Hello,

We build a light electric dirt bike that weighs 56 kg and carries riders of up to 100 kg. With the rider aboard, about 40% of the weight is on the front wheel. We need a suspension fork for it, about 4,000 a year. It is a mid-priced bike: cost matters, but riders will judge it by its fork.

We want at least 180 mm of wheel travel. With the heaviest rider the fork should settle by a quarter to a third of its travel, and a push of 1,500 N along the legs must not bottom it. Riders should be able to set the sag, and how firmly the fork sinks and returns, by hand and without tools. It must stand braking at 0.8 g on the front wheel alone. Without its axle it should weigh no more than 6 kg.

These parts are fixed:
- The steering bearings take a 1 1/8 inch (28.6 mm) steerer with a 30 mm seat for the lower race. Head tube and bearings together stand 135 mm tall.
- For the steering geometry, the unloaded axle must sit 530 to 610 mm below the race seat and 35 to 50 mm ahead of the steering axis.
- The handlebar mount bolts down with four M6 screws, 50 mm apart across the bike and 30 mm along it, the rear pair 8 mm behind the steering axis.
- The hub is 110 mm wide on a 20 mm through axle, which comes with the wheel.
- The tyre is a 70/100-19, about 625 mm over the tread.
- The disc is 203 mm, and its caliper bolts to two M6 threads 74.2 mm apart.

The bike is ridden in mud and loose stones and then hosed down, so the sliding surfaces need protection from both.

Regards,
Purchasing

The designer's answer:

**What braking asks of the legs**

Bike and rider come to 156 kg. Braking at 0.8 g puts 156 × 9.81 × 0.8 = 1,220 N on the tyre, or about 610 N at each end of the axle. The tyre's radius is 312 mm, so the caliper also feeds 1,220 × 0.312 = 380 N·m into whichever leg carries it. This load, not the rider's weight, sizes the structure.

A single crown is the light and cheap layout, so I try it first. With the axle 595 mm below the race seat, the steerer's root sees 1,220 × (0.595 + 0.312) = 1,110 N·m. Even a solid 28.6 mm bar would run at about 480 MPa there, close to the yield of 7075, and a solid steel one 240 mm long weighs 1.2 kg. I therefore use two crowns, which hold the legs above and below the head tube. The upper crown also gives the handlebar mount its four M6 threads.

Next, which tube goes on top? The bending is greatest at the lower crown: 610 N × 551 mm plus 380 N·m makes about 720 N·m in the brake leg, if the other leg gives no help. A slim 35 × 31 mm tube held there would see 450 MPa. I turn the legs over, with the large tubes in the crowns and the slim ones below. An aluminium outer tube of 43 mm with a 36 mm bore then runs at 720,000 / 3,970 mm³ = 180 MPa, against 275 MPa for 6061-T6. A 42 mm tube would run at 215 MPa, a factor of only 1.3, so I keep 43.

The price is that no arch can tie the sliding legs together. Only the axle does, so each dropout grips it in a slit boss with two M6 screws. The sliding surfaces also sit down among the stones. A polypropylene guard covers the front of each, and still overlaps the outer tube's mouth by about 19 mm at full extension.

The brake leg's stanchion sees about 575 N·m at the lower bush, which is 360 MPa. The coil inside needs a 31 mm bore, so a 35 mm stanchion has only a 2 mm wall. 6061 would yield. 7075 would survive with a factor of about 1.4, but bend nearly three times as far. I choose 42CrMo4 at 30 HRC, ground and hard-chromed, and pay in mass: 0.8 kg, where aluminium would weigh 0.3.

The damper leg carries no caliper. At 610 N × 317 mm its stanchion sees only 120 MPa, so there the same tube is of hard-anodised 7075. It saves 0.51 kg and in braking bends less than the brake leg's, but stones will mark it more easily than chrome.

At full extension the bushes' centres are 171 mm apart, so the upper one carries 575,000 / 171 = 3.4 kN. At 155 mm between leg centres, the guards leave about 95 mm for the 70 mm tyre. At full travel the tyre stops 58 mm under the lower crown's mudguard bosses.

**Springs that must fit inside the legs**

I set the travel at 200 mm. The heaviest rider puts 0.4 × 156 × 9.81 = 612 N on the fork. An air spring would be lighter, but its sag would depend on pressure held behind sliding seals and on temperature. I use steel coils.

One coil in one leg would need 8.7 N/mm within 30 mm outside diameter. In 5 mm wire that takes 45 active coils, 235 mm when solid, and only 223 mm is left at full travel. In 4.8 mm wire it fits, but runs near 1,380 MPa. So each leg gets its own coil: 4.2 mm chrome-silicon wire, 41 active coils, 4.4 N/mm, fitted with 10 mm of preload. Sag is at most 612 / 8.7 − 10 = 60 mm.

The brake leg's coil bears on a pusher that a hand-turned screw moves by 15 mm. That adds 65 N and lifts the bike by 7.5 mm, enough for about 17 kg of rider. At full preload the coil holds 109 N with the wheel off the ground. With friction of 0.15 at the thread and at the loaded faces that turn, the knob needs about 0.3 N·m, which fingers manage on its 32 mm wing.

At the end of the stroke an acetal bump stop enters a cup in the rod guide. It is 17.8 mm in an 18 mm bore, so over the last 25 mm oil must escape past it, through a gap that narrows to 0.1 mm. The stop then lands on the cup's floor. At the other end the rod guide meets a short top-out spring.

**Damping in one leg**

The axle makes both legs move together, so one damper is enough. It sits in the leg without the caliper: a 20 mm cartridge with a 10 mm rod. On compression the moving piston lets oil pass freely, and the oil that the rod displaces leaves through a base valve with bending shims. On rebound the moving piston's own shims do the work. This separates the two adjustments. Each has a needle on an M8 × 0.5 thread that opens in two turns, with its own knob: rebound on top with 24 clicks, compression under the foot with 16.

The brake leg has the same cartridge and rod, without the valves. Its rod only has to hold the leg at top-out, so it is of hard-anodised 7075 and saves 0.09 kg; at its thread, 24 mm² still hold about 12 kN. The damper's rod stays steel: in aluminium it would outgrow its needle as the oil warms, and open the rebound.

**Making 4,000 a year**

Crowns and dropouts are forged, treated to T6, then bored, tapped and slit. They need 3° of draft and machining stock on the faces to be cut. The brake dropout is 7075, because its upper caliper post stands on a pierced arm; the other is 6061. Outer tubes are turned from thick drawn tube with a honed bore. This cuts much of the wall away above the 52 mm seal housing, but avoids a joint where the lower bush pushes. Stanchions screw into the dropouts, with a 20 mm bonded pilot above the thread to take the bending. The thread stops at any angle, but the stanchion's oil hole must lie parallel to the axle. As the hole runs through both walls, turning back by half a turn at most brings it there, and lifts the stanchion by 0.5 mm. The thread need not be tight, because coil and top-out work on the cartridge, which is bolted to the dropout. Until the bond has cured, a jig holds the dropout by its axle bore and the stanchion by a pin through the oil hole, free to rise with it. Small hydraulic pieces are turned from bar, and guards and hose guide are moulded. Bushes, seals, shims, clips, O-rings, balls and screws are bought to standard sizes.

**Order of assembly**

1. Press the steerer into the lower crown, and bond the stanchions into the dropouts, in the jig that sets their oil holes parallel to the axle.
2. Slide wiper, clip, seal, washer and bushes onto each stanchion.
3. Build rod, valves and cartridge on the bench, lower them in and draw them down with the foot bolt.
4. Fit the outer tube, and drive bush, seal and wiper home.
5. Add 180 ml of oil and the coil to each leg. Screw the cap to the rod, lock it, then screw it into the tube.
6. Clamp the legs in the crowns, and screw on the guards.

**Where it stands**

- Travel: met, 200 mm against 180.
- Sag: not shown. The coils alone give 60 mm or 30% with preload backed off, against at least 50 mm. Trapped air will take a few millimetres off, and so will the legs' slope and the weight of the wheel, which the coils don't carry. The sum must be redone with the bike's head angle and wheel mass, still to be asked for; under 50 mm, the coils need less fitted preload.
- 1,500 N without bottoming: met. The coils alone stop it at about 162 mm.
- Braking at 0.8 g: outer tubes and stanchions stay under yield by calculation, also at the stanchions' oil holes. Fatigue where the lower crown grips the outer tubes, at 180 MPa, must still be worked out. Crowns, steerer and dropouts are to be calculated and tested.
- Axle position: met, 595 mm below the race seat (530 to 610) and 42 mm ahead of the steering axis (35 to 50).
- Steerer and head tube: met. The steerer is 28.6 mm with a 30 mm race seat. The crowns leave 153 mm for 135, and the upper one can slide down the tubes.
- Handlebar mount, hub, axle and tyre: met. Four M6 threads stand 50 × 30 mm apart, the rear pair 8 mm behind the steering axis; the dropouts' faces are 110 mm apart, with 20 mm bores; the tyre has 95 mm for its 70, and 58 mm above it.
- Caliper: its threads are 74.2 mm apart, as asked; how it lines up with the 203 mm disc is to be laid out from the caliper's drawing, then tested.
- Setting by hand: met, the sag with the wheel off the ground.
- Mud and stones: wipers and guards are fitted; to be tested.
- Mass: not settled. By calculation the coils' wire weighs 0.76 kg, all other pieces 4.90 kg and the oil 0.31 kg, which makes 5.97 kg against 6. Forgings and tubes vary by more than the 30 g left, so a filled fork must be weighed, and the crowns lightened if it is over. With the damper leg's stanchion and the brake leg's rod in steel it would be 6.57 kg.
- Cost: not costed; prices at 4,000 a year are needed before release.

Two more weak spots remain. At full travel and full preload the brake leg's coil reaches about 1,085 MPa, so the wire must be shot-peened and preset, and its fatigue life needs testing. Each stanchion also has a 3 mm oil hole not far above the lower bush, which belongs in the same fatigue test. Facing fore or aft, it would triple some 300 MPa in the brake leg, past the steel's yield, and a snapped stanchion throws the rider. Both holes therefore face across the bike. There the wall sees little but the shear between the bushes, 2 × 3,400 N / 207 mm² = 33 MPa, which the hole raises about fourfold, to 130 MPa.

design.py (build123d, millimetres) builds the pieces and their assembly, and ends with product, the parts list, where each made piece names the folder of its shop programs. Its other words: bodies: what moves as one, the first standing still; joins: how the copies of a body hold; joints: a tree, each at 0 in the pose drawn; stops: copies that meet at the end of a range; couples: gears, screws, belts and cables; followers: pushed along until they touch; springs: their two ends; order: each copy with the way it comes from, and how far; show: about six seconds of the product at work; stands: false if it is held, hung or bolted down; mounted: what a wall, door or bench holds; part_of: the larger machine; carries: the load of its use; yearly: how many are made in a year; spec: the ratings, loads, sizes and flows of such a product. Part 1 of 2:

FILE: design.py
"""Inverted dual-crown suspension fork: 35 mm stanchions, 200 mm travel, a coil in each leg."""
from math import cos, radians, sin, sqrt, tan

from build123d import *


# Layout. The fork's front is -y; the damper leg stands at -x, the brake leg at +x.
LEG_X, TRAVEL, PRELOAD = 77.5, 200, 15
DAMPER_SWIVEL, BRAKE_SWIVEL = -138, 153  # the lower legs swivel freely until the axle is fitted
STANCHION_D, STANCHION_BORE, STANCHION_L = 35, 31, 495  # bore and length
STANCHION_UNDER, ROD_UNDER = 0.04, 0.02  # f7 for the wrapped bushes, the stanchions and the brake leg's rod after plating or anodising
TUBE_D, TUBE_BORE, TUBE_L, TUBE_Z = 43, 36, 483, 306  # the tube is bought with its bore honed to H8
TOP_Z = TUBE_Z + TUBE_L
BUMPER_ZS, HOSE_GUIDE_Z, TRAVEL_RING_Z = (702.5, 691), 619, 99  # each is slid to its place by hand
HOSE_TURN = 30  # the hose guide's eye stands ahead of the lower crown
DRAFT, EDGE_R, STOCK, SLIT, CHAMFER = 3, 2, 1, 2, 0.5
PITCH = {3: 0.5, 4: 0.7, 5: 0.8, 6: 1, 10: 1}
UPPER_THREAD, LOWER_THREAD, AXLE_THREAD, BOSS_THREAD, PAD_THREAD, GUARD_THREAD = 22, 46, 29, 12, 9, 6.5  # tapped depths

# Steerer and crowns. Each crown's z = 0 is its parting plane.
STEERER_D, RACE_D, STEERER_Y, STEERER_L = 28.6, 30, 12, 240  # 1 1/8 inch threadless steerer, 30 mm crown race seat
UPPER_Z, UPPER_H, UPPER_RING_R = 779, 20, 25
LOWER_Z, LOWER_TOP, LOWER_BOTTOM, LOWER_RING_R, LIP_D = 599, 13, -27, 26, 47.5
RACE_Z, RACE_FACE_D, BRIDGE_Z, FLANGE_D, FLANGE_H = 17, 42, -2.5, 34, 3
STEM_HOLES = [(x, y) for x in (-25, 25) for y in (-10, 20)]  # M6 for a direct-mount stem
MUDGUARD_HOLES, MUDGUARD_Z = [(-24, -12), (24, -12), (0, 37)], -7.5
PAD_Y, PAD_Z, PAD_W = -17, 6, 13
UPPER_PINCH_ANGLE, UPPER_PINCH_R, UPPER_SEAT, STEERER_PINCH_R = 25, 26.5, 6, 20.5
LOWER_PINCH_ANGLE, LOWER_PINCH_R, LOWER_SEAT, LOWER_PINCH_ZS = 15, 28, 25, (3, -17)
SEAT_D, SEAT_CUTTER, SEAT_RUN = 9.5, 11.113, 5.5  # seats of the screws' heads, cut by a 7/16 inch mill at the rear

# Dropouts and guards, in riding position, with heights from the floor.
AXLE_D, HUB_W, AXLE_Y, AXLE_Z, BOSS_R = 20, 110, -30, 21, 16.5  # 20 x 110 through axle
AXLE_FACE, HUB_FACE_R = LEG_X - HUB_W / 2, 28
BODY_D, FOOT_Z, BODY_TOP, TOP_FACE_R = 43, 22.5, 62, 28.5
SOCKET_Z, SOCKET_NOSE, SOCKET_THREAD, NOSE_D = 27, 3, 12, 33.3  # above its thread, 20 mm of close, bonded pilot take the bending
SOCKET_D, SOCKET_PITCH = 1.375 * 25.4, 25.4 / 24  # 1 3/8 inch x 24 thread
PILOT_D, PILOT_PLAY = 35.15, 0.04  # the tap passes without marking it
FLOOR, POCKET_H, POCKET_R, BOLT_RECESS_D = 5, 1.5, 4.8, 27  # a pocket in the floor keys the cartridge's foot
AXLE_SLIT, AXLE_EAR, AXLE_SEAT, AXLE_SEAT_D, AXLE_PAD_W = 2.4, 9, 12, 11, 37  # the screws' heads sit in spot faces on a pad
AXLE_PINCH_XS, AXLE_PINCH_Z = (-10, 10), 6.5
POST_PITCH, POST_D, POST_L, POST_TILT = 74.2, 12.5, 19, 20  # post mount: two M6, 74.2 apart
POST_X, POST_Y, POST_Z, WEB_T, WINDOW_W, WINDOW = -26, 44, 14, 10, 7.938, [(36, 55), (45, 71)]  # the window is a 5/16 inch slot
GUARD_R, GUARD_WALL, GUARD_SEAT_R, GUARD_Z, GUARD_TOP = 33, 2.5, 25.5, 50, 326
GUARD_TURN, GUARD_AHEAD, GUARD_SCREW_Z, GUARD_SCREW_ANGLES = 16, 2.5, 56, (-48, 0, 48)  # the screws' holes are blind

# Seals and bushes, from the outer tube's mouth
SEAL_D, SEAL_Z, SEAL_H, WASHER_H, RING_WIRE = 46, 9, 11, 2, 1.6
BUSH_D, BUSH_Z, BUSH_H = 39, SEAL_Z + SEAL_H + WASHER_H, 20
UPPER_BUSH_D, UPPER_BUSH_Z, UPPER_BUSH_H = 34, 475, 15
HOUSING_D, WIRE_RING_Z = 52, 6.3

# Cartridge, rod and springs
CARTRIDGE_D, CARTRIDGE_BORE, CARTRIDGE_L, CARTRIDGE_THREAD = 25.4, 20, 306, 22  # the tube is bought with its bore honed to H8
FOOT_D, FOOT_FLATS, FOOT_FLATS_H, BASE_H, BASE_SEAT_Z, VALVE_Z = 26, 19, 4.5, 7.5, 22.5, 24.5
BOLT_D, BOLT_L, BOLT_HEAD_D, BOLT_HEAD_H, BOLT_FLATS = 14, 15.5, 21.5, 5, 17
BASE_Z, BOLT_Z = SOCKET_Z - POCKET_H, SOCKET_Z - FLOOR
VALVE_POST, POST_GAP = 22, 5  # the valves' posts stay this far apart when the leg is bottomed
ROD_D, ROD_BORE, ROD_L, HOLDER_SEAT_Z, HOLDER_FLANGE_Z, ROD_FOOT, ROD_WASHER_T = 10, 6.8, 445, 2.5, 10, 11, 0.8
HOLDER_Z = BASE_Z + VALVE_Z + 2 * VALVE_POST + TRAVEL + POST_GAP
GUIDE_Z, GUIDE_IN, GUIDE_FLANGE, GUIDE_FLATS = BASE_Z + BASE_H + CARTRIDGE_L, 10, 3, 27
CUP_D, CUP_FLOOR, CUP_DEPTH, CUP_PLAY, BUMP_LEAD, BUMP_H = 18, 4, 25, 0.2, 7, 28  # oil lock: the bump stop traps oil in the rod guide's cup, then lands on its floor
PISTON_H, POST_BORE, PORTS, PORT_D, PORT_R, NOTCH_W, NOTCH_H, BAND_H = 9, 2.5, 10, 3, 6.5, 3.175, 1.5, 4
SHIM_D, BACKING_D, CLAMP_D, SHIM_T, CLAMP_T, FACE_SHIMS, BACKING_SHIMS = 17, 13, 8, 0.15, 0.5, 4, 2
CHECK_BORE, CHECK_T, CHECK_LIFT, CHECK_SPRING_D, CHECK_WIRE, CHECK_SPRING_L, COLLAR_H = 8, 0.3, 0.6, 11, 0.6, 4.4, 5.5
SPRING_D, SPRING_WIRE, SPRING_SPIGOT = 30, 4.2, 21
SLEEVE_D, SLEEVE_BORE = 20, ROD_D + 0.5
TOP_OUT_D, TOP_OUT_WIRE = 19, 2.5
TOP_OUT_L = GUIDE_Z - GUIDE_IN - HOLDER_Z - HOLDER_FLANGE_Z

# Caps and adjusters, from the outer tube's top.
CAP_D, CAP_FLANGE, CAP_TOP, CAP_FLATS = 42, 1, 3.5, 32
CAP_THREAD, CAP_DEPTH, SEAT_DEPTH, BOSS_DEPTH, LOCK_NUT_H, LOCK_WASHER_T = 38, 18, 24, 45, 5, 2
STEM_D, NEEDLE_D, NEEDLE_PITCH, NEEDLE_LIFT, STEM_FOOT = 6.5, 4, 0.5, 0.5, 32  # lift: each way from mid setting
NEEDLE_THREAD_D, BOLT_THREAD_Z, STEM_THREAD_Z = 8, 9, -11  # the needles' threads, and where they end
SCREW_STEM_D, SCREW_D, SCREW_PITCH, KEY_D, KEY_R, KEY_L = 10, 16, 1.5, 4, 13, 24
STEM_NUT_D, STEM_WASHER_T, NUT_RECESS_D, NUT_RECESS_Z, WING_BORE = 8, 1.6, 19.5, -2.5, 6  # the brake leg hangs on this nut
BALL_D, DETENT_R, DETENT_DEPTH, DETENT_D, DETENT_WIRE, CLICKS, CLICK_D = 4, 12.7, 14, 3.8, 0.5, 12, 2.4
SMALL_BALL_D, SMALL_DETENT_R, SMALL_DETENT_DEPTH, SMALL_DETENT_D, SMALL_CLICKS, SMALL_CLICK_D = 3, 4.4, 9, 2.9, 8, 1.6
REBOUND_GAP, WING_GAP, SMALL_GAP, KNOB_BORE_H, SET_SCREW_Z, WING_SCREW_Z = 0.7, 0.3, 0.65, 5.5, 2.5, 3.7
REBOUND_TURN, WING_TURN = -30, 90
REBOUND_D, REBOUND_RIM, REBOUND_H, REBOUND_FLUTES, FINE_FLUTE = 39, 5, 10, 44, 1.587  # flutes of a 1/16 inch cutter
BAR_SLOT_W, BAR_SLOT_Z = 3.175, 8  # a slot of a 1/8 inch one runs along the finger bar
WING_D, WING_DISC, WING_HUB, WING_H = 32, 2, 6.2, 11.5
SMALL_D, SMALL_H, SMALL_FLUTES, COARSE_FLUTE, SMALL_FLUTE_R, SMALL_FLUTE_L = 15, 12, 12, 2.381, 7.7, 11  # flutes of a 3/32 inch one
SMALL_Z = BOLT_Z - BOLT_HEAD_H - SMALL_GAP - SMALL_H
SPRING_Z = GUIDE_Z + GUIDE_FLANGE
SPRING_L = TOP_Z - SEAT_DEPTH - SPRING_Z
BUMP_Z = GUIDE_Z + CUP_FLOOR + TRAVEL
LOCK_Z = TOP_Z - BOSS_DEPTH - LOCK_WASHER_T - LOCK_NUT_H
SLEEVE_L = LOCK_Z - LOCK_WASHER_T - BUMP_Z - BUMP_H
NEEDLE_Z = HOLDER_Z + HOLDER_SEAT_Z + NEEDLE_LIFT
CUT, UP = Mode.SUBTRACT, (Align.CENTER, Align.CENTER, Align.MIN)


def stepped(z, *steps, bore=False):
    """Corners (diameter, height) of a turned outline from z upward. A step is (diameter, top) or (diameter, top, chamfer)."""
    way, corners = -1 if bore else 1, []
    for k, (d, top, *chamfer) in enumerate(steps):
        c = chamfer[0] if chamfer else 0 if bore else 0.3
        ledges = [way * (d - steps[n][0]) / 2 if 0 <= n < len(steps) else d for n in (k - 1, k + 1)]
        low, high = (c and max(0, ledge if ledge < c + 0.45 else c) for ledge in ledges)  # a narrow ledge is all chamfer
        corners += [(d - way * 2 * low, z), (d, z + low), (d, top - high), (d - way * 2 * high, top)]
        z = top
    return list(dict.fromkeys((round(d, 3), round(z, 3)) for d, z in corners))


def section(outside, inside=()):
    """Half section between two outlines, to be revolved."""
    inside = inside or [(0, outside[0][1]), (0, outside[-1][1])]
    with BuildSketch(Plane.XZ) as s:
        Polygon(*[(d / 2, z) for d, z in [*outside, *inside[::-1]]], align=None)
    return s.sketch


def band(d0, d1, z0, z1):
    return section([(max(d0, d1), z0), (max(d0, d1), z1)], [(min(d0, d1), z0), (min(d0, d1), z1)])


def o_groove(bore, z, cord=1.5, width=2):
    """Groove for an O-ring that seals in this bore: 20% squeeze."""
    return bore - 1.6 * cord, bore, z - width / 2, z + width / 2


def drilled(d, depth):
    """A drilled hole from the origin down, with its point."""
    with BuildPart(mode=Mode.PRIVATE) as p:
        revolve(section([(d, -depth), (d, 0)], [(0, -depth - 0.3 * d), (0, 0)]), Axis.Z)
    return p.part


def tapped(d, depth):
    return drilled(d - PITCH[d], depth + 2 * PITCH[d]) + Solid.make_cylinder(d / 2, depth, Plane.XY.offset(-depth))


def lead_in(d):
    """The chamfer at the mouth of a bore that runs up from the origin."""
    return Solid.make_cone(d / 2 + CHAMFER, d / 2, CHAMFER)


def facing(at, normal):
    return Plane(at, z_dir=normal).location


def radial(r, z, angle=0):
    """A place on a round wall, its z pointing outward."""
    return Rot(0, 0, angle) * facing((r, 0, z), (1, 0, 0))


def rounded(points, r):
    with BuildSketch() as s:
        Polygon(*points, align=None)
        fillet(s.vertices(), r)
    return s.sketch


def kinks(sketch):
    """The sharp corners of an outline."""
    edges = sketch.wire().order_edges()
    sharp = [a @ 1 for a, b in zip(edges, edges[1:] + edges[:1]) if (a % 1).cross(b % 0).length > 0.02]
    return sketch.vertices().filter_by(lambda v: any((Vector(v) - c).length < 0.01 for c in sharp))


def both_sides(half):
    return [*half, *[(-x, y) for x, y in half[::-1]]]


def drafted(plan, up, down, r=0, side=None, angle=DRAFT):
    """A plan drawn up and down from its parting with draft, trimmed to a side view, its rims rounded."""
    with BuildPart(mode=Mode.PRIVATE) as p:
        extrude(plan, max(up, down), dir=(0, 0, 1))
        draft(walls(p), Plane.XY, angle)
        mirror(about=Plane.XY)
        extrude(Plane.XZ * (side or rounded(both_sides([(200, -down), (200, up)]), 1)), 100, both=True, mode=Mode.INTERSECT)
        if r:
            edges = [e for f in walls(p) for e in f.edges()]
            fillet([e for e in edges if edges.count(e) == 1], r)
    return p.part


def walls(part):
    return part.faces().filter_by(lambda f: abs(f.normal_at().Z) < 0.1)


def boss(d, z0, z1, r=1.5):
    """A round forged boss, widest at the parting."""
    with BuildSketch() as s:
        Circle(d / 2)
    return drafted(s.sketch, z1, -z0, r)


def lug(d, z0, z1, r=2.5, cone=0.5):
    """A round body that lies in the parting, its ends coned for draft."""
    with BuildPart(mode=Mode.PRIVATE) as p:
        revolve(section([(d, z0), (d, z1)], [(0, z0 - cone), (0, z1 + cone)]), Axis.Z)
        fillet(p.edges().filter_by(GeomType.CIRCLE), r)
    return p.part


# ---- Crowns and steerer
def pinch(centre, heading, r, hand):
    """Where a pinch screw crosses the slit that leaves a bore along heading: x runs along the slit, z toward the screw's head."""
    out = Vector(cos(radians(heading)), sin(radians(heading)), 0)
    return Plane(Vector(centre) + out * r, x_dir=out, z_dir=Vector(-out.Y, out.X, 0) * hand).location


UPPER_PINCHES = [pinch((s * LEG_X, 0), 270 - s * (90 - UPPER_PINCH_ANGLE), UPPER_PINCH_R, s) for s in (-1, 1)]
UPPER_PINCHES += [pinch((0, STEERER_Y), 90, STEERER_PINCH_R, -1)]
LOWER_PINCHES = [pinch((s * LEG_X, 0), 90 - s * LOWER_PINCH_ANGLE, LOWER_PINCH_R, s) for s in (-1, 1)]
LOWER_SCREWS = [Pos(0, 0, z) * p * Pos(0, 0, LOWER_SEAT) for p in LOWER_PINCHES for z in LOWER_PINCH_ZS]
UPPER_SCREWS = [p * Pos(0, 0, UPPER_SEAT) for p in UPPER_PINCHES]
LEGS, STEERER_AT = [(-LEG_X, 0), (LEG_X, 0)], (0, STEERER_Y)
LOWER_MOUTHS = [*[((*at, LOWER_BOTTOM), TUBE_D) for at in LEGS], ((*STEERER_AT, BRIDGE_Z + FLANGE_H), RACE_D)]
PAD = facing((0, PAD_Y - 1, PAD_Z), (0, -1, 0))


def upper_crown_forging():
    h = UPPER_H / 2
    with BuildSketch() as plan:
        Polygon(*both_sides([(25, -5), (25, -7), (LEG_X, -7), (LEG_X, 18)]), align=None)
        with Locations(LEGS):
            Circle(UPPER_RING_R)
        with Locations(STEERER_AT):
            Circle(20)
        with Locations(STEM_HOLES):
            Circle(7.5)
        fillet(kinks(plan), 3)
    side = rounded(both_sides([(17, -h), (23, -7.5), (42, -7.5), (55, -h), (110, -h), (110, h), (54, h), (47, 8), (39, 8), (33, h)]), 4)
    with BuildPart() as p:
        add(drafted(plan.sketch, h + 1, h + 1, EDGE_R, side))
        with Locations(UPPER_PINCHES):
            add(lug(14, -17, UPPER_SEAT + 2))
    return p.part


def make_upper_crown():
    with BuildPart() as p:
        add(upper_crown_forging())
        with Locations(LEGS):
            Hole(TUBE_D / 2, 30)
        with Locations(STEERER_AT):
            Hole(STEERER_D / 2, 30)
        with Locations(*[(x, y, UPPER_H / 2) for x, y in STEM_HOLES]):
            add(tapped(6, BOSS_THREAD), mode=CUT)
        with Locations(UPPER_SCREWS):
            Cylinder(SEAT_D / 2, 10, align=UP, mode=CUT)
            add(drilled(5.5, UPPER_SEAT - SLIT / 2), mode=CUT)
            add(tapped(5, UPPER_THREAD), mode=CUT)
        with Locations(UPPER_PINCHES):
            Box(20, 2 * UPPER_H, SLIT, mode=CUT)
    return p.part


def lower_crown_forging():
    with BuildSketch() as plan:
        Polygon(*both_sides([(24, -13), (LEG_X, -19), (LEG_X, 21), (15, 24)]), align=None)
        with Locations(LEGS):
            Circle(LOWER_RING_R)
        with Locations(STEERER_AT):
            Circle(22)
        with Locations(MUDGUARD_HOLES):
            Circle(7.5)
        for s in (-1, 1):
            with Locations(Pos(s * LEG_X, 0) * Rot(0, 0, -s * LOWER_PINCH_ANGLE) * Pos(-s * 5.5, LOWER_PINCH_R - 6)):
                RectangleRounded(43, 28, 4)
        fillet([v for v in kinks(plan) if v.Y < 0 and abs(v.X) > 50], 12)
        fillet(kinks(plan), 3)
    side = rounded(both_sides([(30, BRIDGE_Z), (50, -16), (54, LOWER_BOTTOM + 2.5), (115, LOWER_BOTTOM + 2.5), (115, LOWER_TOP - 1.5), (54, LOWER_TOP - 1.5), (21, RACE_Z - 1)]), 4)
    with BuildPart() as p:
        add(drafted(plan.sketch, RACE_Z, -LOWER_BOTTOM, 1.5, side))
        with Locations(LEGS):
            add(boss(LIP_D + 2, LOWER_BOTTOM, LOWER_TOP, 1))
        with Locations(STEERER_AT):
            add(boss(40, -1, RACE_Z + STOCK, 1))
        with Locations(MUDGUARD_HOLES):
            add(boss(14, MUDGUARD_Z, 2, 1))
        add(drafted(rounded([(-48, 8), (27, 8), (27, 20), (-48, 19)], 4), RACE_Z, 2, 1.2))  # steering stop
        with Locations((0, PAD_Y + 3, PAD_Z - PAD_W / 2 + 0.5)):  # square pad
            add(drafted(rounded(both_sides([(PAD_W / 2 + 0.5, -4), (PAD_W / 2 + 0.5, 4)]), 2.5), PAD_W - 0.5, 1.5, 1.2))
        with Locations([(s * (LEG_X + LOWER_RING_R - 2.5), 0) for s in (-1, 1)]):  # side lugs
            add(drafted(rounded(both_sides([(6.5, -9), (6.5, 9)]), 4), 4, 20, 1.2, rounded(both_sides([(2, -19), (8, -13), (8, 0.5), (2, 3.5)]), 3)))
        with Locations([(s * 39, 4, -22) for s in (-1, 1)]):  # pockets
            add(drafted(rounded(both_sides([(9.5, -11), (9.5, 11)]), 6), 27, 5, 3, angle=5), mode=CUT)
    return p.part


def make_lower_crown():
    with BuildPart() as p:
        add(lower_crown_forging())
        with Locations(LEGS):
            Hole(TUBE_D / 2, 30)
        with Locations(STEERER_AT):
            Hole(RACE_D / 2, 30)
            with Locations((0, 0, RACE_Z)):
                Cylinder(RACE_FACE_D / 2, 5, align=UP, mode=CUT)
            with Locations((0, 0, BRIDGE_Z + FLANGE_H - 10)):
                Cylinder(FLANGE_D / 2 + 0.25, 10, align=UP, mode=CUT)
        for mouth, d in LOWER_MOUTHS:
            add(Pos(mouth) * lead_in(d), mode=CUT)
        with Locations([facing((x, y, MUDGUARD_Z), (0, 0, -1)) for x, y in MUDGUARD_HOLES]):
            add(tapped(6, BOSS_THREAD), mode=CUT)
        with Locations(PAD):
            add(tapped(6, PAD_THREAD), mode=CUT)
        with Locations(LOWER_SCREWS):
            add(drilled(6.6, LOWER_SEAT - SLIT / 2), mode=CUT)
            add(tapped(6, LOWER_THREAD), mode=CUT)
        with Locations(LOWER_PINCHES):
            Box(20, 80, SLIT, mode=CUT)
        with BuildSketch(*[Plane(p * Rot(90, 0, 0)) for p in LOWER_PINCHES]):
            with Locations((10 - SEAT_RUN, LOWER_SEAT + SEAT_CUTTER / 2)):
                SlotCenterToCenter(20, SEAT_CUTTER)
        extrude(amount=40, both=True, mode=CUT)
    return p.part


STEERER = stepped(0, (FLANGE_D, FLANGE_H, 0), (RACE_D + 0.06, RACE_Z - BRIDGE_Z + 7.5, 0.5), (STEERER_D, STEERER_L, 0.5))
STEERER_BORE = 24


def make_steerer():
    with BuildPart() as p:
        revolve(section(STEERER, stepped(0, (STEERER_BORE, STEERER_L), bore=True)), Axis.Z)
    return p.part


# ---- Dropouts and guards. hand is +1 on the damper leg and -1 on the brake leg: the way along x to the wheel.
POSTS = [Pos(POST_X, POST_Y, POST_Z) * Rot(-90 - POST_TILT, 0, 0) * Pos(0, -k * POST_PITCH) for k in (0, 1)]
AXLE_SCREWS = [facing((x, AXLE_Y - AXLE_SEAT, AXLE_PINCH_Z), (0, -1, 0)) for x in AXLE_PINCH_XS]
SOCKET = stepped(SOCKET_Z, (STANCHION_D - 1.1, SOCKET_Z + SOCKET_NOSE), (SOCKET_D, SOCKET_Z + SOCKET_THREAD), (PILOT_D, BODY_TOP - CHAMFER), bore=True) + [(PILOT_D + 2 * CHAMFER, BODY_TOP)]
SOCKET_GROOVE = NOSE_D + 2.4, NOSE_D, SOCKET_Z + 0.3, SOCKET_Z + 2.3  # its O-ring seals on the stanchion's nose
POCKET, BOLT_HOLE_D = (FOOT_D + 0.4, FOOT_FLATS + 0.2), BOLT_D + 2.4  # the foot bolt's O-ring seals in its hole


def parting(hand):
    """Corners (x, y) of a dropout's parting line, which steps over to the brake web."""
    return [(0, -30), (0, 0), *[(POST_X * (hand < 0), y) for y in (24, 40)]]


def guard_place(hand):
    return Rot(0, 0, -hand * GUARD_TURN) * Pos(0, -GUARD_AHEAD)


def guard_screws(r, place=Pos()):
    return [place * radial(r, GUARD_SCREW_Z, a - 90) for a in GUARD_SCREW_ANGLES]

def buttress():
    """Carries the brake web."""
    # Top and bottom fall away from the stepped parting
    low, high, slope = FOOT_Z - 3.7, BODY_TOP + 3.5, 60 * tan(radians(DRAFT))
    lozenge = [(0, low), (60, low + slope), (60, high - slope), (0, high), (-60, high - slope), (-60, low + slope)]
    face = POST_X - WEB_T / 2 - 0.5
    with BuildPart(mode=Mode.PRIVATE) as p:
        extrude(Pos(0, 0, low - 0.2) * rounded([(0, -6), (12, 17), (face, 33), (face, 11), (-18, -3)], 3.5), 50)
        fillet(p.edges().group_by(Axis.Z)[0], 3)
        loft([Face(Wire.make_polygon([(x + u, y, z) for u, z in lozenge])) for x, y in parting(-1)], ruled=True, mode=Mode.INTERSECT)
    return p.part

def dropout_forging(hand):
    with BuildSketch() as clamp:
        with Locations((AXLE_Y, AXLE_Z)):
            Circle(BOSS_R)
        Polygon((AXLE_Y - AXLE_EAR, 0), (AXLE_Y + 12, 0), (AXLE_Y + 18, FOOT_Z + 3), (-4, FOOT_Z + 3), (-4, 42), (AXLE_Y, AXLE_Z + BOSS_R - 2), (AXLE_Y - AXLE_EAR, AXLE_Z), align=None)
        fillet(kinks(clamp), 4)
    left, right = (AXLE_FACE + STOCK * (s == hand) for s in (-1, 1))
    waist = rounded([(-60, -left), (-16, -left), (0, -17), (0, 17), (-16, right), (-60, right)], 6)
    front = AXLE_Y - AXLE_SEAT - 1.5
    pad = rounded([(front, 0.2), (AXLE_Y + 4, 0.2), (AXLE_Y + 4, AXLE_Z + 3), (front, AXLE_Z + 3)], 3.5)
    guard_band = section([(37, GUARD_Z - 6), (2 * GUARD_SEAT_R, GUARD_Z), (2 * GUARD_SEAT_R, BODY_TOP + 4)], [(32, GUARD_Z - 6), (32, BODY_TOP + 4)])
    with BuildPart() as p:
        add(lug(BODY_D, FOOT_Z, BODY_TOP + 8, 3, 3.5))
        with Locations(Plane.YZ):
            add(drafted(clamp.sketch, 25, 25, EDGE_R, waist))
        fillet(p.edges(Select.NEW), 3)
        with Locations(Plane.YZ):
            add(drafted(pad, AXLE_PAD_W / 2, AXLE_PAD_W / 2, EDGE_R))
        with Locations(guard_place(hand) * Rot(0, 0, -152)):
            add(Solid.revolve(guard_band.face(), 124, Axis.Z))
        for s in (-1, 1):  # the top falls away from the parting
            split(bisect_by=Plane((0, 0, BODY_TOP + 2.5), z_dir=(s * tan(radians(DRAFT)), 0, 1)), keep=Keep.BOTTOM)
        if hand < 0:
            add(buttress())
            with Locations(Plane.YZ.offset(POST_X)):
                add(drafted(rounded([(25, 24), (32, 14), (39, 17), (35, 32), (63, 83), (53, 91), (25, 59)], 3), WEB_T / 2, WEB_T / 2, 1.5))
            with Locations(POSTS):
                add(lug(POST_D, -POST_L, STOCK, 2))
    return p.part


def dropout(hand):
    with BuildPart() as p:
        add(dropout_forging(hand))
        with Locations((0, 0, BODY_TOP)):
            Cylinder(TOP_FACE_R, 10, align=UP, mode=CUT)
        revolve(section(SOCKET), Axis.Z, mode=CUT)
        revolve(band(*SOCKET_GROOVE), Axis.Z, mode=CUT)
        with BuildSketch(Plane.XY.offset(BASE_Z)):
            RectangleRounded(*POCKET, POCKET_R)
        extrude(amount=POCKET_H, mode=CUT)
        revolve(section(stepped(0, (BOLT_RECESS_D, BOLT_Z, 0), (BOLT_HOLE_D, BASE_Z, 0))), Axis.Z, mode=CUT)
        add(Pos(0, 0, BOLT_Z) * lead_in(BOLT_HOLE_D), mode=CUT)
        with Locations(facing((hand * AXLE_FACE, AXLE_Y, AXLE_Z), (hand, 0, 0))):
            Cylinder(HUB_FACE_R, 5, align=UP, mode=CUT)
            Hole(AXLE_D / 2, 50)
        with Locations((0, AXLE_Y, -1)):
            Box(60, AXLE_SLIT, AXLE_Z, align=UP, mode=CUT)
        with Locations(AXLE_SCREWS):
            Cylinder(AXLE_SEAT_D / 2, 6, align=UP, mode=CUT)
            add(drilled(6.6, AXLE_SEAT - AXLE_SLIT / 2), mode=CUT)
            add(tapped(6, AXLE_THREAD), mode=CUT)
        with Locations(guard_screws(GUARD_SEAT_R, guard_place(hand))):
            add(tapped(4, GUARD_THREAD), mode=CUT)
        if hand < 0:
            with Locations(POSTS):
                Cylinder(POST_D / 2 + 1, 5, align=UP, mode=CUT)
                add(tapped(6, BOSS_THREAD), mode=CUT)
            with BuildSketch(Plane.YZ.offset(POST_X)):
                SlotArc(Edge.make_line(*WINDOW), WINDOW_W)
            extrude(amount=WEB_T, both=True, mode=CUT)
    return p.part


def make_damper_dropout():
    return dropout(1)


def make_brake_dropout():
    return dropout(-1)


GUARD_OUT = [(2 * r, z) for r, z in [(GUARD_SEAT_R + 3, GUARD_Z), (GUARD_SEAT_R + 3, 60), (GUARD_SEAT_R + 2.2, 63), (GUARD_R, 75), (GUARD_R, GUARD_TOP + 2)]]
GUARD_IN = [(2 * r, z) for r, z in [(GUARD_SEAT_R, GUARD_Z), (GUARD_SEAT_R, 64), (GUARD_R - GUARD_WALL, 76), (GUARD_R - GUARD_WALL, GUARD_TOP + 2)]]
INNER_EDGE = [(-9, 20), (-9, 62), (-11, 75), (-11, 162), (-3.5, 169), (-3.5, 266), (-19, 299), (-22, GUARD_TOP - 4), (-26, GUARD_TOP - 1.5)]
OUTER_EDGE = [(-3, 20), (-3, 120), (-8, 133), (-8, 241), (-3, 249), (-3, 316), (-12, GUARD_TOP - 3), (-26, GUARD_TOP - 1.5)]


def guard_side_view(hand):
    """What lies in front of the guard's two stepped edges."""
    with BuildPart(mode=Mode.PRIVATE) as p:
        for edge, way in ((INNER_EDGE, hand), (OUTER_EDGE, -hand)):
            with BuildSketch(Plane.YZ) as s:
                Polygon(*edge, (-60, GUARD_TOP + 4), (-60, 20), align=None)
                fillet([v for v in s.vertices() if v.X > -25 and v.Y > GUARD_Z], 6)
            extrude(amount=60, dir=(way, 0, 0))
    return p.part


def guard_moulding(hand):
    with BuildPart() as p:
        with Locations(Rot(0, 0, 90)):
            add(Solid.revolve(section(GUARD_OUT, GUARD_IN).face(), 360, Axis.Z))
        add(guard_side_view(hand), mode=Mode.INTERSECT)
    return p.part


def guard(hand):
    with BuildPart() as p:
        add(guard_moulding(hand))
        with Locations(guard_screws(GUARD_SEAT_R + 3)):
            Hole(2.25, 5)
    return p.part


def make_damper_guard():
    return guard(1)


def make_brake_guard():
    return guard(-1)


# ---- Tubes
def turned(outside, inside=(), grooves=(), holes=(), flats=None, flat=None):
    """A turned piece. grooves: (root, mouth, z0, z1); holes: (d, z) across it; flats: (across, z0, z1) of a hexagon; flat: (y, z0, z1) for a set screw."""
    with BuildPart(mode=Mode.PRIVATE) as p:
        revolve(section(outside, inside), Axis.Z)
        for groove in grooves:
            revolve(band(*groove), Axis.Z, mode=CUT)
        for d, z in holes:
            with Locations(radial(0, z)):
                Hole(d / 2)
        if flats:
            with BuildSketch(Plane.XY.offset(flats[1])):
                Circle(flats[0])
                RegularPolygon(flats[0] / 2, 6, major_radius=False, mode=CUT)
            extrude(amount=flats[2] - flats[1], mode=CUT)
        if flat:
            with Locations((0, flat[0] + 1, flat[1])):
                Box(10, 2, flat[2] - flat[1], align=UP, mode=CUT)
    return p.part


CAP_SEAL_D, CAP_SEAL_Z = 38.5, -3.2
TUBE = [(HOUSING_D - 1, 0), (HOUSING_D, 0.5), (HOUSING_D, 24.5), (48.5, 26.5), (47, 29), (47, 40), (44.4, 42.5), (TUBE_D, 46), (TUBE_D, TUBE_L - 0.3), (TUBE_D - 0.6, TUBE_L)]
TUBE_IN = stepped(0, (SEAL_D, BUSH_Z, 0.5), (BUSH_D, BUSH_Z + BUSH_H, 0.5), (TUBE_BORE, TUBE_L - 24), (CAP_THREAD - 1, TUBE_L - 22), (CAP_THREAD, TUBE_L - 6.5, 0.25), (CAP_SEAL_D, TUBE_L, 0.5), bore=True)
CLIP_GROOVE = SEAL_D + RING_WIRE, SEAL_D, SEAL_Z - 2.15, SEAL_Z - 0.3  # leaves room for a seal that is 0.3 over its height
RING_GROOVE = HOUSING_D - RING_WIRE, HOUSING_D, WIRE_RING_Z - RING_WIRE / 2, WIRE_RING_Z + RING_WIRE / 2


def make_outer_tube():
    return turned(TUBE, TUBE_IN, [CLIP_GROOVE, RING_GROOVE])


STANCHION_THREAD, PILOT_Z, PILOT_TOP = SOCKET_THREAD + SOCKET_PITCH, SOCKET_THREAD + 2, BODY_TOP - SOCKET_Z - 1  # the pilot is left bare for its bond
CREST_D, LAND_D, RUNNING_D = SOCKET_D - 0.025, PILOT_D - PILOT_PLAY, STANCHION_D - STANCHION_UNDER
STANCHION = [(NOSE_D - 0.8, 0), (NOSE_D, 0.4), (NOSE_D, SOCKET_NOSE - 0.4), (CREST_D, SOCKET_NOSE + 0.4), (CREST_D, PILOT_Z - 0.5), (LAND_D, PILOT_Z), (LAND_D, PILOT_TOP - 0.5)]
STANCHION += [(RUNNING_D, PILOT_TOP), (RUNNING_D, STANCHION_L - 0.65), (RUNNING_D - 1.3, STANCHION_L)]
STANCHION_IN = [(STANCHION_BORE, 0), (STANCHION_BORE, STANCHION_L - CHAMFER), (STANCHION_BORE + 2 * CHAMFER, STANCHION_L)]
BUSH_GROOVE = UPPER_BUSH_D, STANCHION_D, UPPER_BUSH_Z - 0.1, UPPER_BUSH_Z + UPPER_BUSH_H + 0.1
OIL_HOLE = 3, 335  # above the lower bush and under the oil's level: it floods the room between the bushes


def stanchion():
    """Its oil hole runs through both walls, parallel to the axle, where braking hardly strains them."""
    return turned(STANCHION, STANCHION_IN, [BUSH_GROOVE], [OIL_HOLE])


def make_damper_stanchion():
    return stanchion()


def make_brake_stanchion():
    return stanchion()


# ---- Cartridge and rod
CARTRIDGE_TAP, BATH_HOLE, POST_THREAD = GUIDE_IN + 1.5, (4, 15), VALVE_POST - 8
LEAD_IN = 20  # a cone eases the piston's ring into the bore, past thread and holes
CARTRIDGE_END = stepped(0, (CARTRIDGE_THREAD, CARTRIDGE_TAP), (CARTRIDGE_THREAD - 1, LEAD_IN - 2), bore=True) + [(CARTRIDGE_BORE, LEAD_IN)]
CARTRIDGE_IN = CARTRIDGE_END + [(d, CARTRIDGE_L - z) for d, z in CARTRIDGE_END[::-1]]


def make_cartridge():
    return turned(stepped(0, (CARTRIDGE_D, CARTRIDGE_L, 0)), CARTRIDGE_IN, holes=[BATH_HOLE])


FOOT = [(FOOT_D, BASE_H), (CARTRIDGE_THREAD, BASE_H + GUIDE_IN, 0.7)]
FOOT_RELIEF, FOOT_TAP = (CARTRIDGE_THREAD - 1.5, CARTRIDGE_THREAD, BASE_H, BASE_H + 2), 13.5
FOOT_IN = [(BOLT_D, FOOT_TAP), (BOLT_D - 1, FOOT_TAP + 1.5)]
PLUG = stepped(0, *FOOT)
BASE = stepped(0, *FOOT, (12, VALVE_Z), (6, VALVE_Z + VALVE_POST, 0.6))
BASE_IN = stepped(0, *FOOT_IN, (5.5, BASE_SEAT_Z), (POST_BORE, VALVE_Z + VALVE_POST), bore=True)
BASE_BLEED = POST_BORE, BASE_SEAT_Z - 2.5


def keyed_foot(outside, inside, holes=()):
    """Closes the cartridge. Its two flats take a spanner, and then sit in the dropout's pocket against the bolt's torque."""
    with BuildPart() as p:
        add(turned(outside, inside, [FOOT_RELIEF], holes))
        with GridLocations(1, FOOT_FLATS + 6, 1, 2):
            Box(FOOT_D, 6, FOOT_FLATS_H, align=UP, mode=CUT)
    return p.part


def make_foot_plug():
    return keyed_foot(PLUG, stepped(0, *FOOT_IN, bore=True) + [(0, FOOT_IN[-1][1]), (0, PLUG[-1][1])])


def make_valve_base():
    return keyed_foot(BASE, BASE_IN, [BASE_BLEED])


BOLT, BOLT_HEX = stepped(-BOLT_HEAD_H, (BOLT_HEAD_D, 0), (BOLT_D, BOLT_L, 0.6)), (BOLT_FLATS, -BOLT_HEAD_H, -1.2)
BOLT_PLAIN, BOLT_STOP_Z, NEEDLE_CORE = 2.5, 0.5, NEEDLE_THREAD_D - NEEDLE_PITCH
SEAL_LEAD = 0.5 / tan(radians(30))  # a 30 degree cone leads an O-ring into its bore
BOLT_IN = [(NEEDLE_D + 0.1, -BOLT_HEAD_H), (NEEDLE_D + 0.1, BOLT_STOP_Z), (STEM_D, BOLT_STOP_Z), (STEM_D, BOLT_THREAD_Z - 1 - SEAL_LEAD)]
BOLT_IN += stepped(BOLT_THREAD_Z - 1, (NEEDLE_CORE, BOLT_THREAD_Z), (NEEDLE_THREAD_D, BOLT_L), bore=True)


def make_foot_bolt():
    return turned(BOLT, flats=BOLT_HEX)


def make_adjuster_bolt():
    """The damper leg's foot bolt: it carries the compression needle, and its head has the pockets for the knob's ball."""
    with BuildPart() as p:
        add(turned(BOLT, BOLT_IN, flats=BOLT_HEX))
        with Locations((0, 0, -BOLT_HEAD_H)), PolarLocations(SMALL_DETENT_R, SMALL_CLICKS):
            Cone(SMALL_CLICK_D / 2, 0, SMALL_CLICK_D / 2, align=UP, mode=CUT)
    return p.part


GUIDE_TOP, ROD_BUSH_H = CUP_FLOOR + CUP_DEPTH, 12  # the trapped oil presses the bush down against its shoulder
GUIDE = stepped(-GUIDE_IN, (CARTRIDGE_THREAD, 0, 0.7), (SPRING_D, GUIDE_FLANGE), (SPRING_SPIGOT, GUIDE_TOP))
GUIDE_BORE = stepped(-GUIDE_IN, (ROD_D + 0.5, CUP_FLOOR - ROD_BUSH_H), (ROD_D + 2, CUP_FLOOR), (CUP_D, GUIDE_TOP - CHAMFER), bore=True) + [(CUP_D + 2 * CHAMFER, GUIDE_TOP)]
GUIDE_RELIEF = CARTRIDGE_THREAD - 1.5, CARTRIDGE_THREAD, -2, 0


def make_rod_guide():
    return turned(GUIDE, GUIDE_BORE, [GUIDE_RELIEF], flats=(GUIDE_FLATS, 0, GUIDE_FLANGE))


ROD_NOSE, ROD_THREADS = 3, (14, 20)  # the nose bears on the washer that holds the needle's seal in
ROD = stepped(0, (ROD_D - 1.4, ROD_NOSE), (ROD_D - ROD_UNDER, ROD_L, 0.7))


def rod():
    return turned(ROD, stepped(0, (ROD_BORE, ROD_L), bore=True))


def make_damper_rod():
    return rod()


def make_brake_rod():
    return rod()


HOLDER_TOP, HOLDER_THREAD_Z, GLAND_TOP = ROD_FOOT + 13, ROD_FOOT + 1.5, ROD_FOOT - ROD_WASHER_T
ROD_SLEEVE, ROD_SOCKET = (13.6, HOLDER_TOP), [(ROD_D - 0.9, HOLDER_THREAD_Z), (ROD_D, HOLDER_TOP)]  # the socket's core centres the rod's washer
HOLDER = stepped(-VALVE_POST, (6, 0, 0.6), (12, HOLDER_FLANGE_Z - 3), (TOP_OUT_D - 0.5, HOLDER_FLANGE_Z), ROD_SLEEVE)
HOLDER_IN = stepped(-VALVE_POST, (POST_BORE, HOLDER_SEAT_Z), (NEEDLE_D + 0.5, GLAND_TOP - 2), (NEEDLE_D + 2.4, GLAND_TOP), *ROD_SOCKET, bore=True)
HOLDER_BLEED = POST_BORE, HOLDER_SEAT_Z + 2.2
PLUNGER_Z = HOLDER_FLANGE_Z - 6
PLUNGER, PLUNGER_HEX = stepped(PLUNGER_Z, (CARTRIDGE_BORE - 0.2, HOLDER_FLANGE_Z), ROD_SLEEVE), (18, PLUNGER_Z, HOLDER_FLANGE_Z)


def make_piston_holder():
    return turned(HOLDER, HOLDER_IN, holes=[HOLDER_BLEED])


def make_plunger():
    """Guides the brake leg's rod and seats its top-out spring; the oil passes its flats."""
    return turned(PLUNGER, [(0, PLUNGER_Z), (0, ROD_FOOT), *stepped(ROD_FOOT, *ROD_SOCKET, bore=True)], flats=PLUNGER_HEX)


PISTON, PISTON_IN = stepped(0, (CARTRIDGE_BORE - 0.2, PISTON_H)), stepped(0, (6.1, PISTON_H), bore=True)
RING_SEAT, BAND_SEAT = (o_groove(CARTRIDGE_BORE, PISTON_H / 2, width=w) for w in (2, BAND_H + 0.2))


def ported_piston(groove):
    """On each face every second port is notched open, so that the shims rule the flow downward and the check plate the flow upward."""
    with BuildPart() as p:
        add(turned(PISTON, PISTON_IN, [groove]))
        with PolarLocations(PORT_R, PORTS):
            Hole(PORT_D / 2)
        for z, start in ((0, 360 / PORTS), (PISTON_H - NOTCH_H, 0)):
            with BuildSketch(Plane.XY.offset(z)):
                with PolarLocations(PORT_R + 3, PORTS // 2, start):
                    SlotCenterToCenter(6, NOTCH_W)
            extrude(amount=NOTCH_H, mode=CUT)
    return p.part


def make_piston():
    return ported_piston(BAND_SEAT)


def make_base_piston():
    return ported_piston(RING_SEAT)


COLLAR = stepped(0, (CHECK_BORE - 0.1, CHECK_T + CHECK_LIFT, 0), (CHECK_SPRING_D - 1.6, CHECK_T + CHECK_SPRING_L, 0), (12.5, COLLAR_H, 0))
COLLAR_IN = stepped(0, (6.1, COLLAR_H), bore=True)


def make_check_collar():
    """Guides the check plate, stops its lift and seats its spring."""
    return turned(COLLAR, COLLAR_IN)


def ring(inner, outer, h):
    return turned([(outer, 0), (outer, h)], [(inner, 0), (inner, h)])


def make_spring_guide():
    return ring(SLEEVE_BORE, SLEEVE_D, SLEEVE_L)


BUMP = [(CUP_D - 1, 0), (CUP_D - CUP_PLAY, BUMP_LEAD), (CUP_D - CUP_PLAY, BUMP_H)]
BUMP_IN = stepped(0, (ROD_D - 0.1, BUMP_H, CHAMFER), bore=True)


def make_bump_stop():
    return turned(BUMP, BUMP_IN)


def make_coil():
    return ring(SPRING_D - 2 * SPRING_WIRE, SPRING_D, SPRING_L)


def make_top_out_spring():
    return ring(TOP_OUT_D - 2 * TOP_OUT_WIRE, TOP_OUT_D, TOP_OUT_L)


def make_check_spring():
    return ring(CHECK_SPRING_D - 2 * CHECK_WIRE, CHECK_SPRING_D, CHECK_SPRING_L)


def make_detent_spring():
    return ring(DETENT_D - 2 * DETENT_WIRE, DETENT_D, DETENT_L)


def make_click_spring():
    return ring(SMALL_DETENT_D - 2 * DETENT_WIRE, SMALL_DETENT_D, SMALL_DETENT_L)


# ---- Caps and adjusters
CAP = [(CAP_THREAD, -6, 0.7), (CAP_SEAL_D - 0.1, 0), (CAP_D, CAP_FLANGE, 0.5), (36, CAP_TOP)]
CAP_GROOVE, CAP_HEX = o_groove(CAP_SEAL_D, CAP_SEAL_Z), (CAP_FLATS, CAP_FLANGE, CAP_TOP)
ROD_TAP, COLLAR_Z = 12, 8 - STEM_FOOT
DAMPER_CAP = stepped(-BOSS_DEPTH, (SPRING_SPIGOT, -SEAT_DEPTH, 0.5), (SPRING_D + 1, -CAP_DEPTH), *CAP)
DAMPER_CAP_IN = stepped(-BOSS_DEPTH, (ROD_D, ROD_TAP - BOSS_DEPTH), (ROD_D - 1, COLLAR_Z + NEEDLE_LIFT), (NEEDLE_THREAD_D, STEM_THREAD_Z), (NEEDLE_CORE, STEM_THREAD_Z + 2), bore=True)
DAMPER_CAP_IN += [(STEM_D, STEM_THREAD_Z + 2 + 0.3 * (NEEDLE_CORE - STEM_D)), (STEM_D, CAP_TOP)]  # the tap drill's point leads the stem's O-ring in

PRELOAD_CAP = stepped(-CAP_DEPTH, *CAP)
PRELOAD_CAP_IN = [(21, -CAP_DEPTH), (21, 3 - CAP_DEPTH), (SCREW_STEM_D + 1, 3 - CAP_DEPTH)]
PRELOAD_CAP_IN += stepped(3 - CAP_DEPTH + SEAL_LEAD, (SCREW_STEM_D, NUT_RECESS_Z), (NUT_RECESS_D, CAP_TOP), bore=True)
DETENT, KEYS = Pos(0, DETENT_R, CAP_TOP), [(-KEY_R, 0), (KEY_R, 0)]  # two pins keep the pusher from turning
KEY_HOLES = [facing((*at, -CAP_DEPTH), (0, 0, -1)) for at in KEYS]

KEY_DEPTH = KEY_L - (SEAT_DEPTH - CAP_DEPTH) + 0.6
BALL_SINK = sqrt(BALL_D**2 - CLICK_D**2) / 2  # from the knob's underside to the centre of a ball in its pocket
DETENT_L = DETENT_DEPTH + WING_GAP - BALL_SINK - BALL_D / 2
SMALL_DETENT, SMALL_SINK = Pos(0, -SMALL_DETENT_R, SMALL_H), sqrt(SMALL_BALL_D**2 - SMALL_CLICK_D**2) / 2
SMALL_DETENT_L = SMALL_DETENT_DEPTH + SMALL_GAP - SMALL_SINK - SMALL_BALL_D / 2


def make_damper_cap():
    with BuildPart() as p:
        add(turned(DAMPER_CAP, DAMPER_CAP_IN, [CAP_GROOVE], flats=CAP_HEX))
        with Locations(DETENT):
            Hole(BALL_D / 2 + 0.05, DETENT_DEPTH - REBOUND_GAP + WING_GAP)
    return p.part


def make_preload_cap():
    with BuildPart() as p:
        add(turned(PRELOAD_CAP, PRELOAD_CAP_IN, [CAP_GROOVE], flats=CAP_HEX))
        with Locations(DETENT):
            Hole(BALL_D / 2 + 0.05, DETENT_DEPTH)
        with Locations(KEY_HOLES):
            add(drilled(KEY_D + 0.2, KEY_DEPTH), mode=CUT)
    return p.part


STEM = stepped(-STEM_FOOT, (8.8, COLLAR_Z, 0), (NEEDLE_THREAD_D, -13, 0.35), (STEM_D - 0.05, CAP_TOP + REBOUND_GAP + KNOB_BORE_H - 0.5))
STEM_GROOVE, STEM_RELIEF, NEEDLE_TAP = o_groove(STEM_D, -2), (7.2, NEEDLE_THREAD_D, COLLAR_Z, COLLAR_Z + 2), 8.5
STEM_FLAT = STEM_D / 2 - 0.5, CAP_TOP + REBOUND_GAP + SET_SCREW_Z - 2, STEM[-1][1]
NEEDLE_L = TOP_Z - STEM_FOOT + 7 - NEEDLE_Z  # its lift is set by how far the rod is screwed into the cap
CONE = [(POST_BORE - 1, -2), (NEEDLE_D, 3)]  # as wide as the seat at z = 0
REBOUND_NEEDLE = [*CONE, (NEEDLE_D, NEEDLE_L - 0.5), (NEEDLE_D - 1, NEEDLE_L)]
NEEDLE_SHOULDER, NEEDLE_THREAD_Z = BOLT_STOP_Z + NEEDLE_LIFT, BOLT_THREAD_Z + 2 * NEEDLE_LIFT
COMPRESSION_NEEDLE = stepped(0.5 - KNOB_BORE_H - SMALL_GAP - BOLT_HEAD_H, (NEEDLE_D - 0.03, NEEDLE_SHOULDER), (STEM_D - 0.05, NEEDLE_THREAD_Z, 0.2), (NEEDLE_THREAD_D, BOLT_L, 0.35))
COMPRESSION_NEEDLE += [(NEEDLE_D, BOLT_L), *[(d, BASE_Z - BOLT_Z + BASE_SEAT_Z - NEEDLE_LIFT - z) for d, z in CONE[::-1]]]
NEEDLE_GROOVE, NEEDLE_FLAT = o_groove(STEM_D, 4), (NEEDLE_D / 2 - 0.5, COMPRESSION_NEEDLE[0][1], 2 - SET_SCREW_Z - SMALL_GAP - BOLT_HEAD_H)


def make_rebound_stem():
    with BuildPart() as p:
        add(turned(STEM, grooves=[STEM_GROOVE, STEM_RELIEF], flat=STEM_FLAT))
        with Locations(facing((0, 0, -STEM_FOOT), (0, 0, -1))):
            add(tapped(NEEDLE_D, NEEDLE_TAP), mode=CUT)
    return p.part


def make_rebound_needle():
    return turned(REBOUND_NEEDLE)


def make_compression_needle():
    return turned(COMPRESSION_NEEDLE, grooves=[NEEDLE_GROOVE], flat=NEEDLE_FLAT)


BACK_STOP_Z, STEM_WASHER_Z = -CAP_DEPTH - 0.5, NUT_RECESS_Z + 0.1  # the pusher stops on the screw's collar; the nut's washer seats on a shoulder, clear of the cap
SCREW = stepped(-BOSS_DEPTH, (SCREW_D, BACK_STOP_Z, 1), (20, 3 - CAP_DEPTH), (SCREW_STEM_D - 0.05, STEM_WASHER_Z, 0), (STEM_NUT_D, CAP_TOP, 0.5), (WING_BORE - 0.05, CAP_TOP + WING_GAP + KNOB_BORE_H - 0.5))
SCREW_GROOVES = [(SCREW_D - 2.2, SCREW_D, BACK_STOP_Z - 3, BACK_STOP_Z), o_groove(SCREW_STEM_D, -8)]
SCREW_FLAT = WING_BORE / 2 - 0.5, CAP_TOP + WING_GAP + WING_SCREW_Z - 1.8, SCREW[-1][1]
PUSHER = stepped(SEAT_DEPTH + PRELOAD - BOSS_DEPTH, (SPRING_SPIGOT, 0, 0.5), (34, SEAT_DEPTH + BACK_STOP_Z))
PUSHER_IN = stepped(PUSHER[0][1], (SCREW_D, PUSHER[-1][1]), bore=True)


def make_preload_screw():
    with BuildPart() as p:
        add(turned(SCREW, grooves=SCREW_GROOVES, flat=SCREW_FLAT))
        with Locations(facing((0, 0, -BOSS_DEPTH), (0, 0, -1))):
            add(tapped(ROD_D, ROD_TAP), mode=CUT)
    return p.part


def make_pusher():
    with BuildPart() as p:
        add(turned(PUSHER, PUSHER_IN))
        with Locations(KEYS):
            Hole(KEY_D / 2 - 0.01)
    return p.part


def grip(hub_d, width, length):
    """Plan of a finger bar with a round hub."""
    with BuildSketch() as s:
        Circle(hub_d / 2)
        Rectangle(length, width)
        fillet([v for v in s.vertices() if abs(v.X) < hub_d / 2], 3.5)
    return s.sketch


def set_screw(r, z=SET_SCREW_Z):
    return radial(r, z, 90)


REBOUND_KNOB = [(REBOUND_D - 1, 0), (REBOUND_D, 0.5), (REBOUND_D, REBOUND_RIM), (REBOUND_D - 1, REBOUND_RIM + 0.5), (12, REBOUND_H)]
REBOUND_GRIP = 18, 10, REBOUND_D + 2
WING_KNOB = [(WING_D - 1.2, 0), (WING_D, 0.6), (WING_D, WING_DISC - 0.6), (WING_D - 4, WING_DISC), (WING_D - 4, WING_H - 1), (WING_D - 6, WING_H)]
WING_GRIP = 14, 4.2, WING_D
SMALL_KNOB = [(SMALL_D - 3.2, 0), (SMALL_D - 1.8, 0.7), (SMALL_D, SMALL_FLUTE_L), (SMALL_D, SMALL_H - 0.3), (SMALL_D - 0.6, SMALL_H)]
SMALL_FLUTE_AT = Rot(0, 0, 180 / SMALL_FLUTES) * Pos(SMALL_FLUTE_R, 0)  # the ball's hole lies between two flutes


def clicking_knob(outline, bore, screw_at):
    """A turned knob with its bore, its set screw's thread and a ring of pockets for the detent ball."""
    with BuildPart(mode=Mode.PRIVATE) as p:
        add(turned(outline))
        Cylinder(bore / 2, KNOB_BORE_H, align=UP, mode=CUT)
        with PolarLocations(DETENT_R, CLICKS):
            Cone(CLICK_D / 2, 0, CLICK_D / 2, align=UP, mode=CUT)
        with Locations(screw_at):
            Hole(1.5, screw_at.position.Y - 1.5)
    return p.part


def make_rebound_knob():
    with BuildPart() as p:
        add(clicking_knob(REBOUND_KNOB, STEM_D, set_screw(REBOUND_D / 2)))
        with BuildSketch(Plane.XY.offset(REBOUND_RIM)):
            Circle(REBOUND_D)
            add(grip(*REBOUND_GRIP), mode=CUT)
        extrude(amount=REBOUND_H, mode=CUT)
        with PolarLocations(REBOUND_D / 2 + 0.3, REBOUND_FLUTES):
            Hole(FINE_FLUTE / 2)
        with Locations((0, 0, BAR_SLOT_Z)):
            Box(REBOUND_D, BAR_SLOT_W, REBOUND_H, align=UP, mode=CUT)
    return p.part


def wing_levels():
    """What is left standing above each height: the wing alone, then wing and hub."""
    with BuildSketch() as wing:
        Rectangle(WING_D, WING_GRIP[1])
    return (WING_HUB, wing.sketch), (WING_DISC, grip(*WING_GRIP))


def make_preload_knob():
    with BuildPart() as p:
        add(clicking_knob(WING_KNOB, WING_BORE, set_screw(WING_GRIP[0] / 2, WING_SCREW_Z)))
        for z, keep in wing_levels():
            with BuildSketch(Plane.XY.offset(z)):
                Circle(WING_D)
                add(keep, mode=CUT)
            extrude(amount=WING_H, mode=CUT)
    return p.part


def make_compression_knob():
    with BuildPart() as p:
        add(turned(SMALL_KNOB))
        with Locations((0, 0, SMALL_H)):
            Hole(NEEDLE_D / 2, KNOB_BORE_H)
        with Locations(SMALL_DETENT):
            Hole(SMALL_BALL_D / 2 + 0.05, SMALL_DETENT_DEPTH)
        with PolarLocations(0, SMALL_FLUTES), Locations(SMALL_FLUTE_AT):
            Cylinder(COARSE_FLUTE / 2, SMALL_FLUTE_L, align=UP, mode=CUT)
        with Locations(set_screw(SMALL_D / 2, SMALL_H - SET_SCREW_Z)):
            Hole(1.5, SMALL_D / 2 - 1)
    return p.part


# ---- Mouldings on the outer tubes
BUMPER_H, BUMPER_BORE, HOSE_GUIDE_H, EAR_W, HOSE_X, HOSE_SCREW_X, HOSE_NUT_SLOT = 27, TUBE_D - 1, 10, 9, -43, -35.5, 5.6
BUMPER = [(d, side * z) for side in (-1, 1) for d, z in [(47, BUMPER_H / 2), (48.6, BUMPER_H / 2 - 1), (48.6, 9), (46, 6.5)][::-side]]


def make_bumper():
    with BuildPart() as p:
        add(turned(BUMPER))
        with Locations(facing((0, 18, 0), (0, 1, 0))):  # pad that meets the frame
            add(drafted(rounded(both_sides([(11, -11), (11, 11)]), 4), 10, 3, 2, angle=5))
        Hole(BUMPER_BORE / 2)
    return p.part
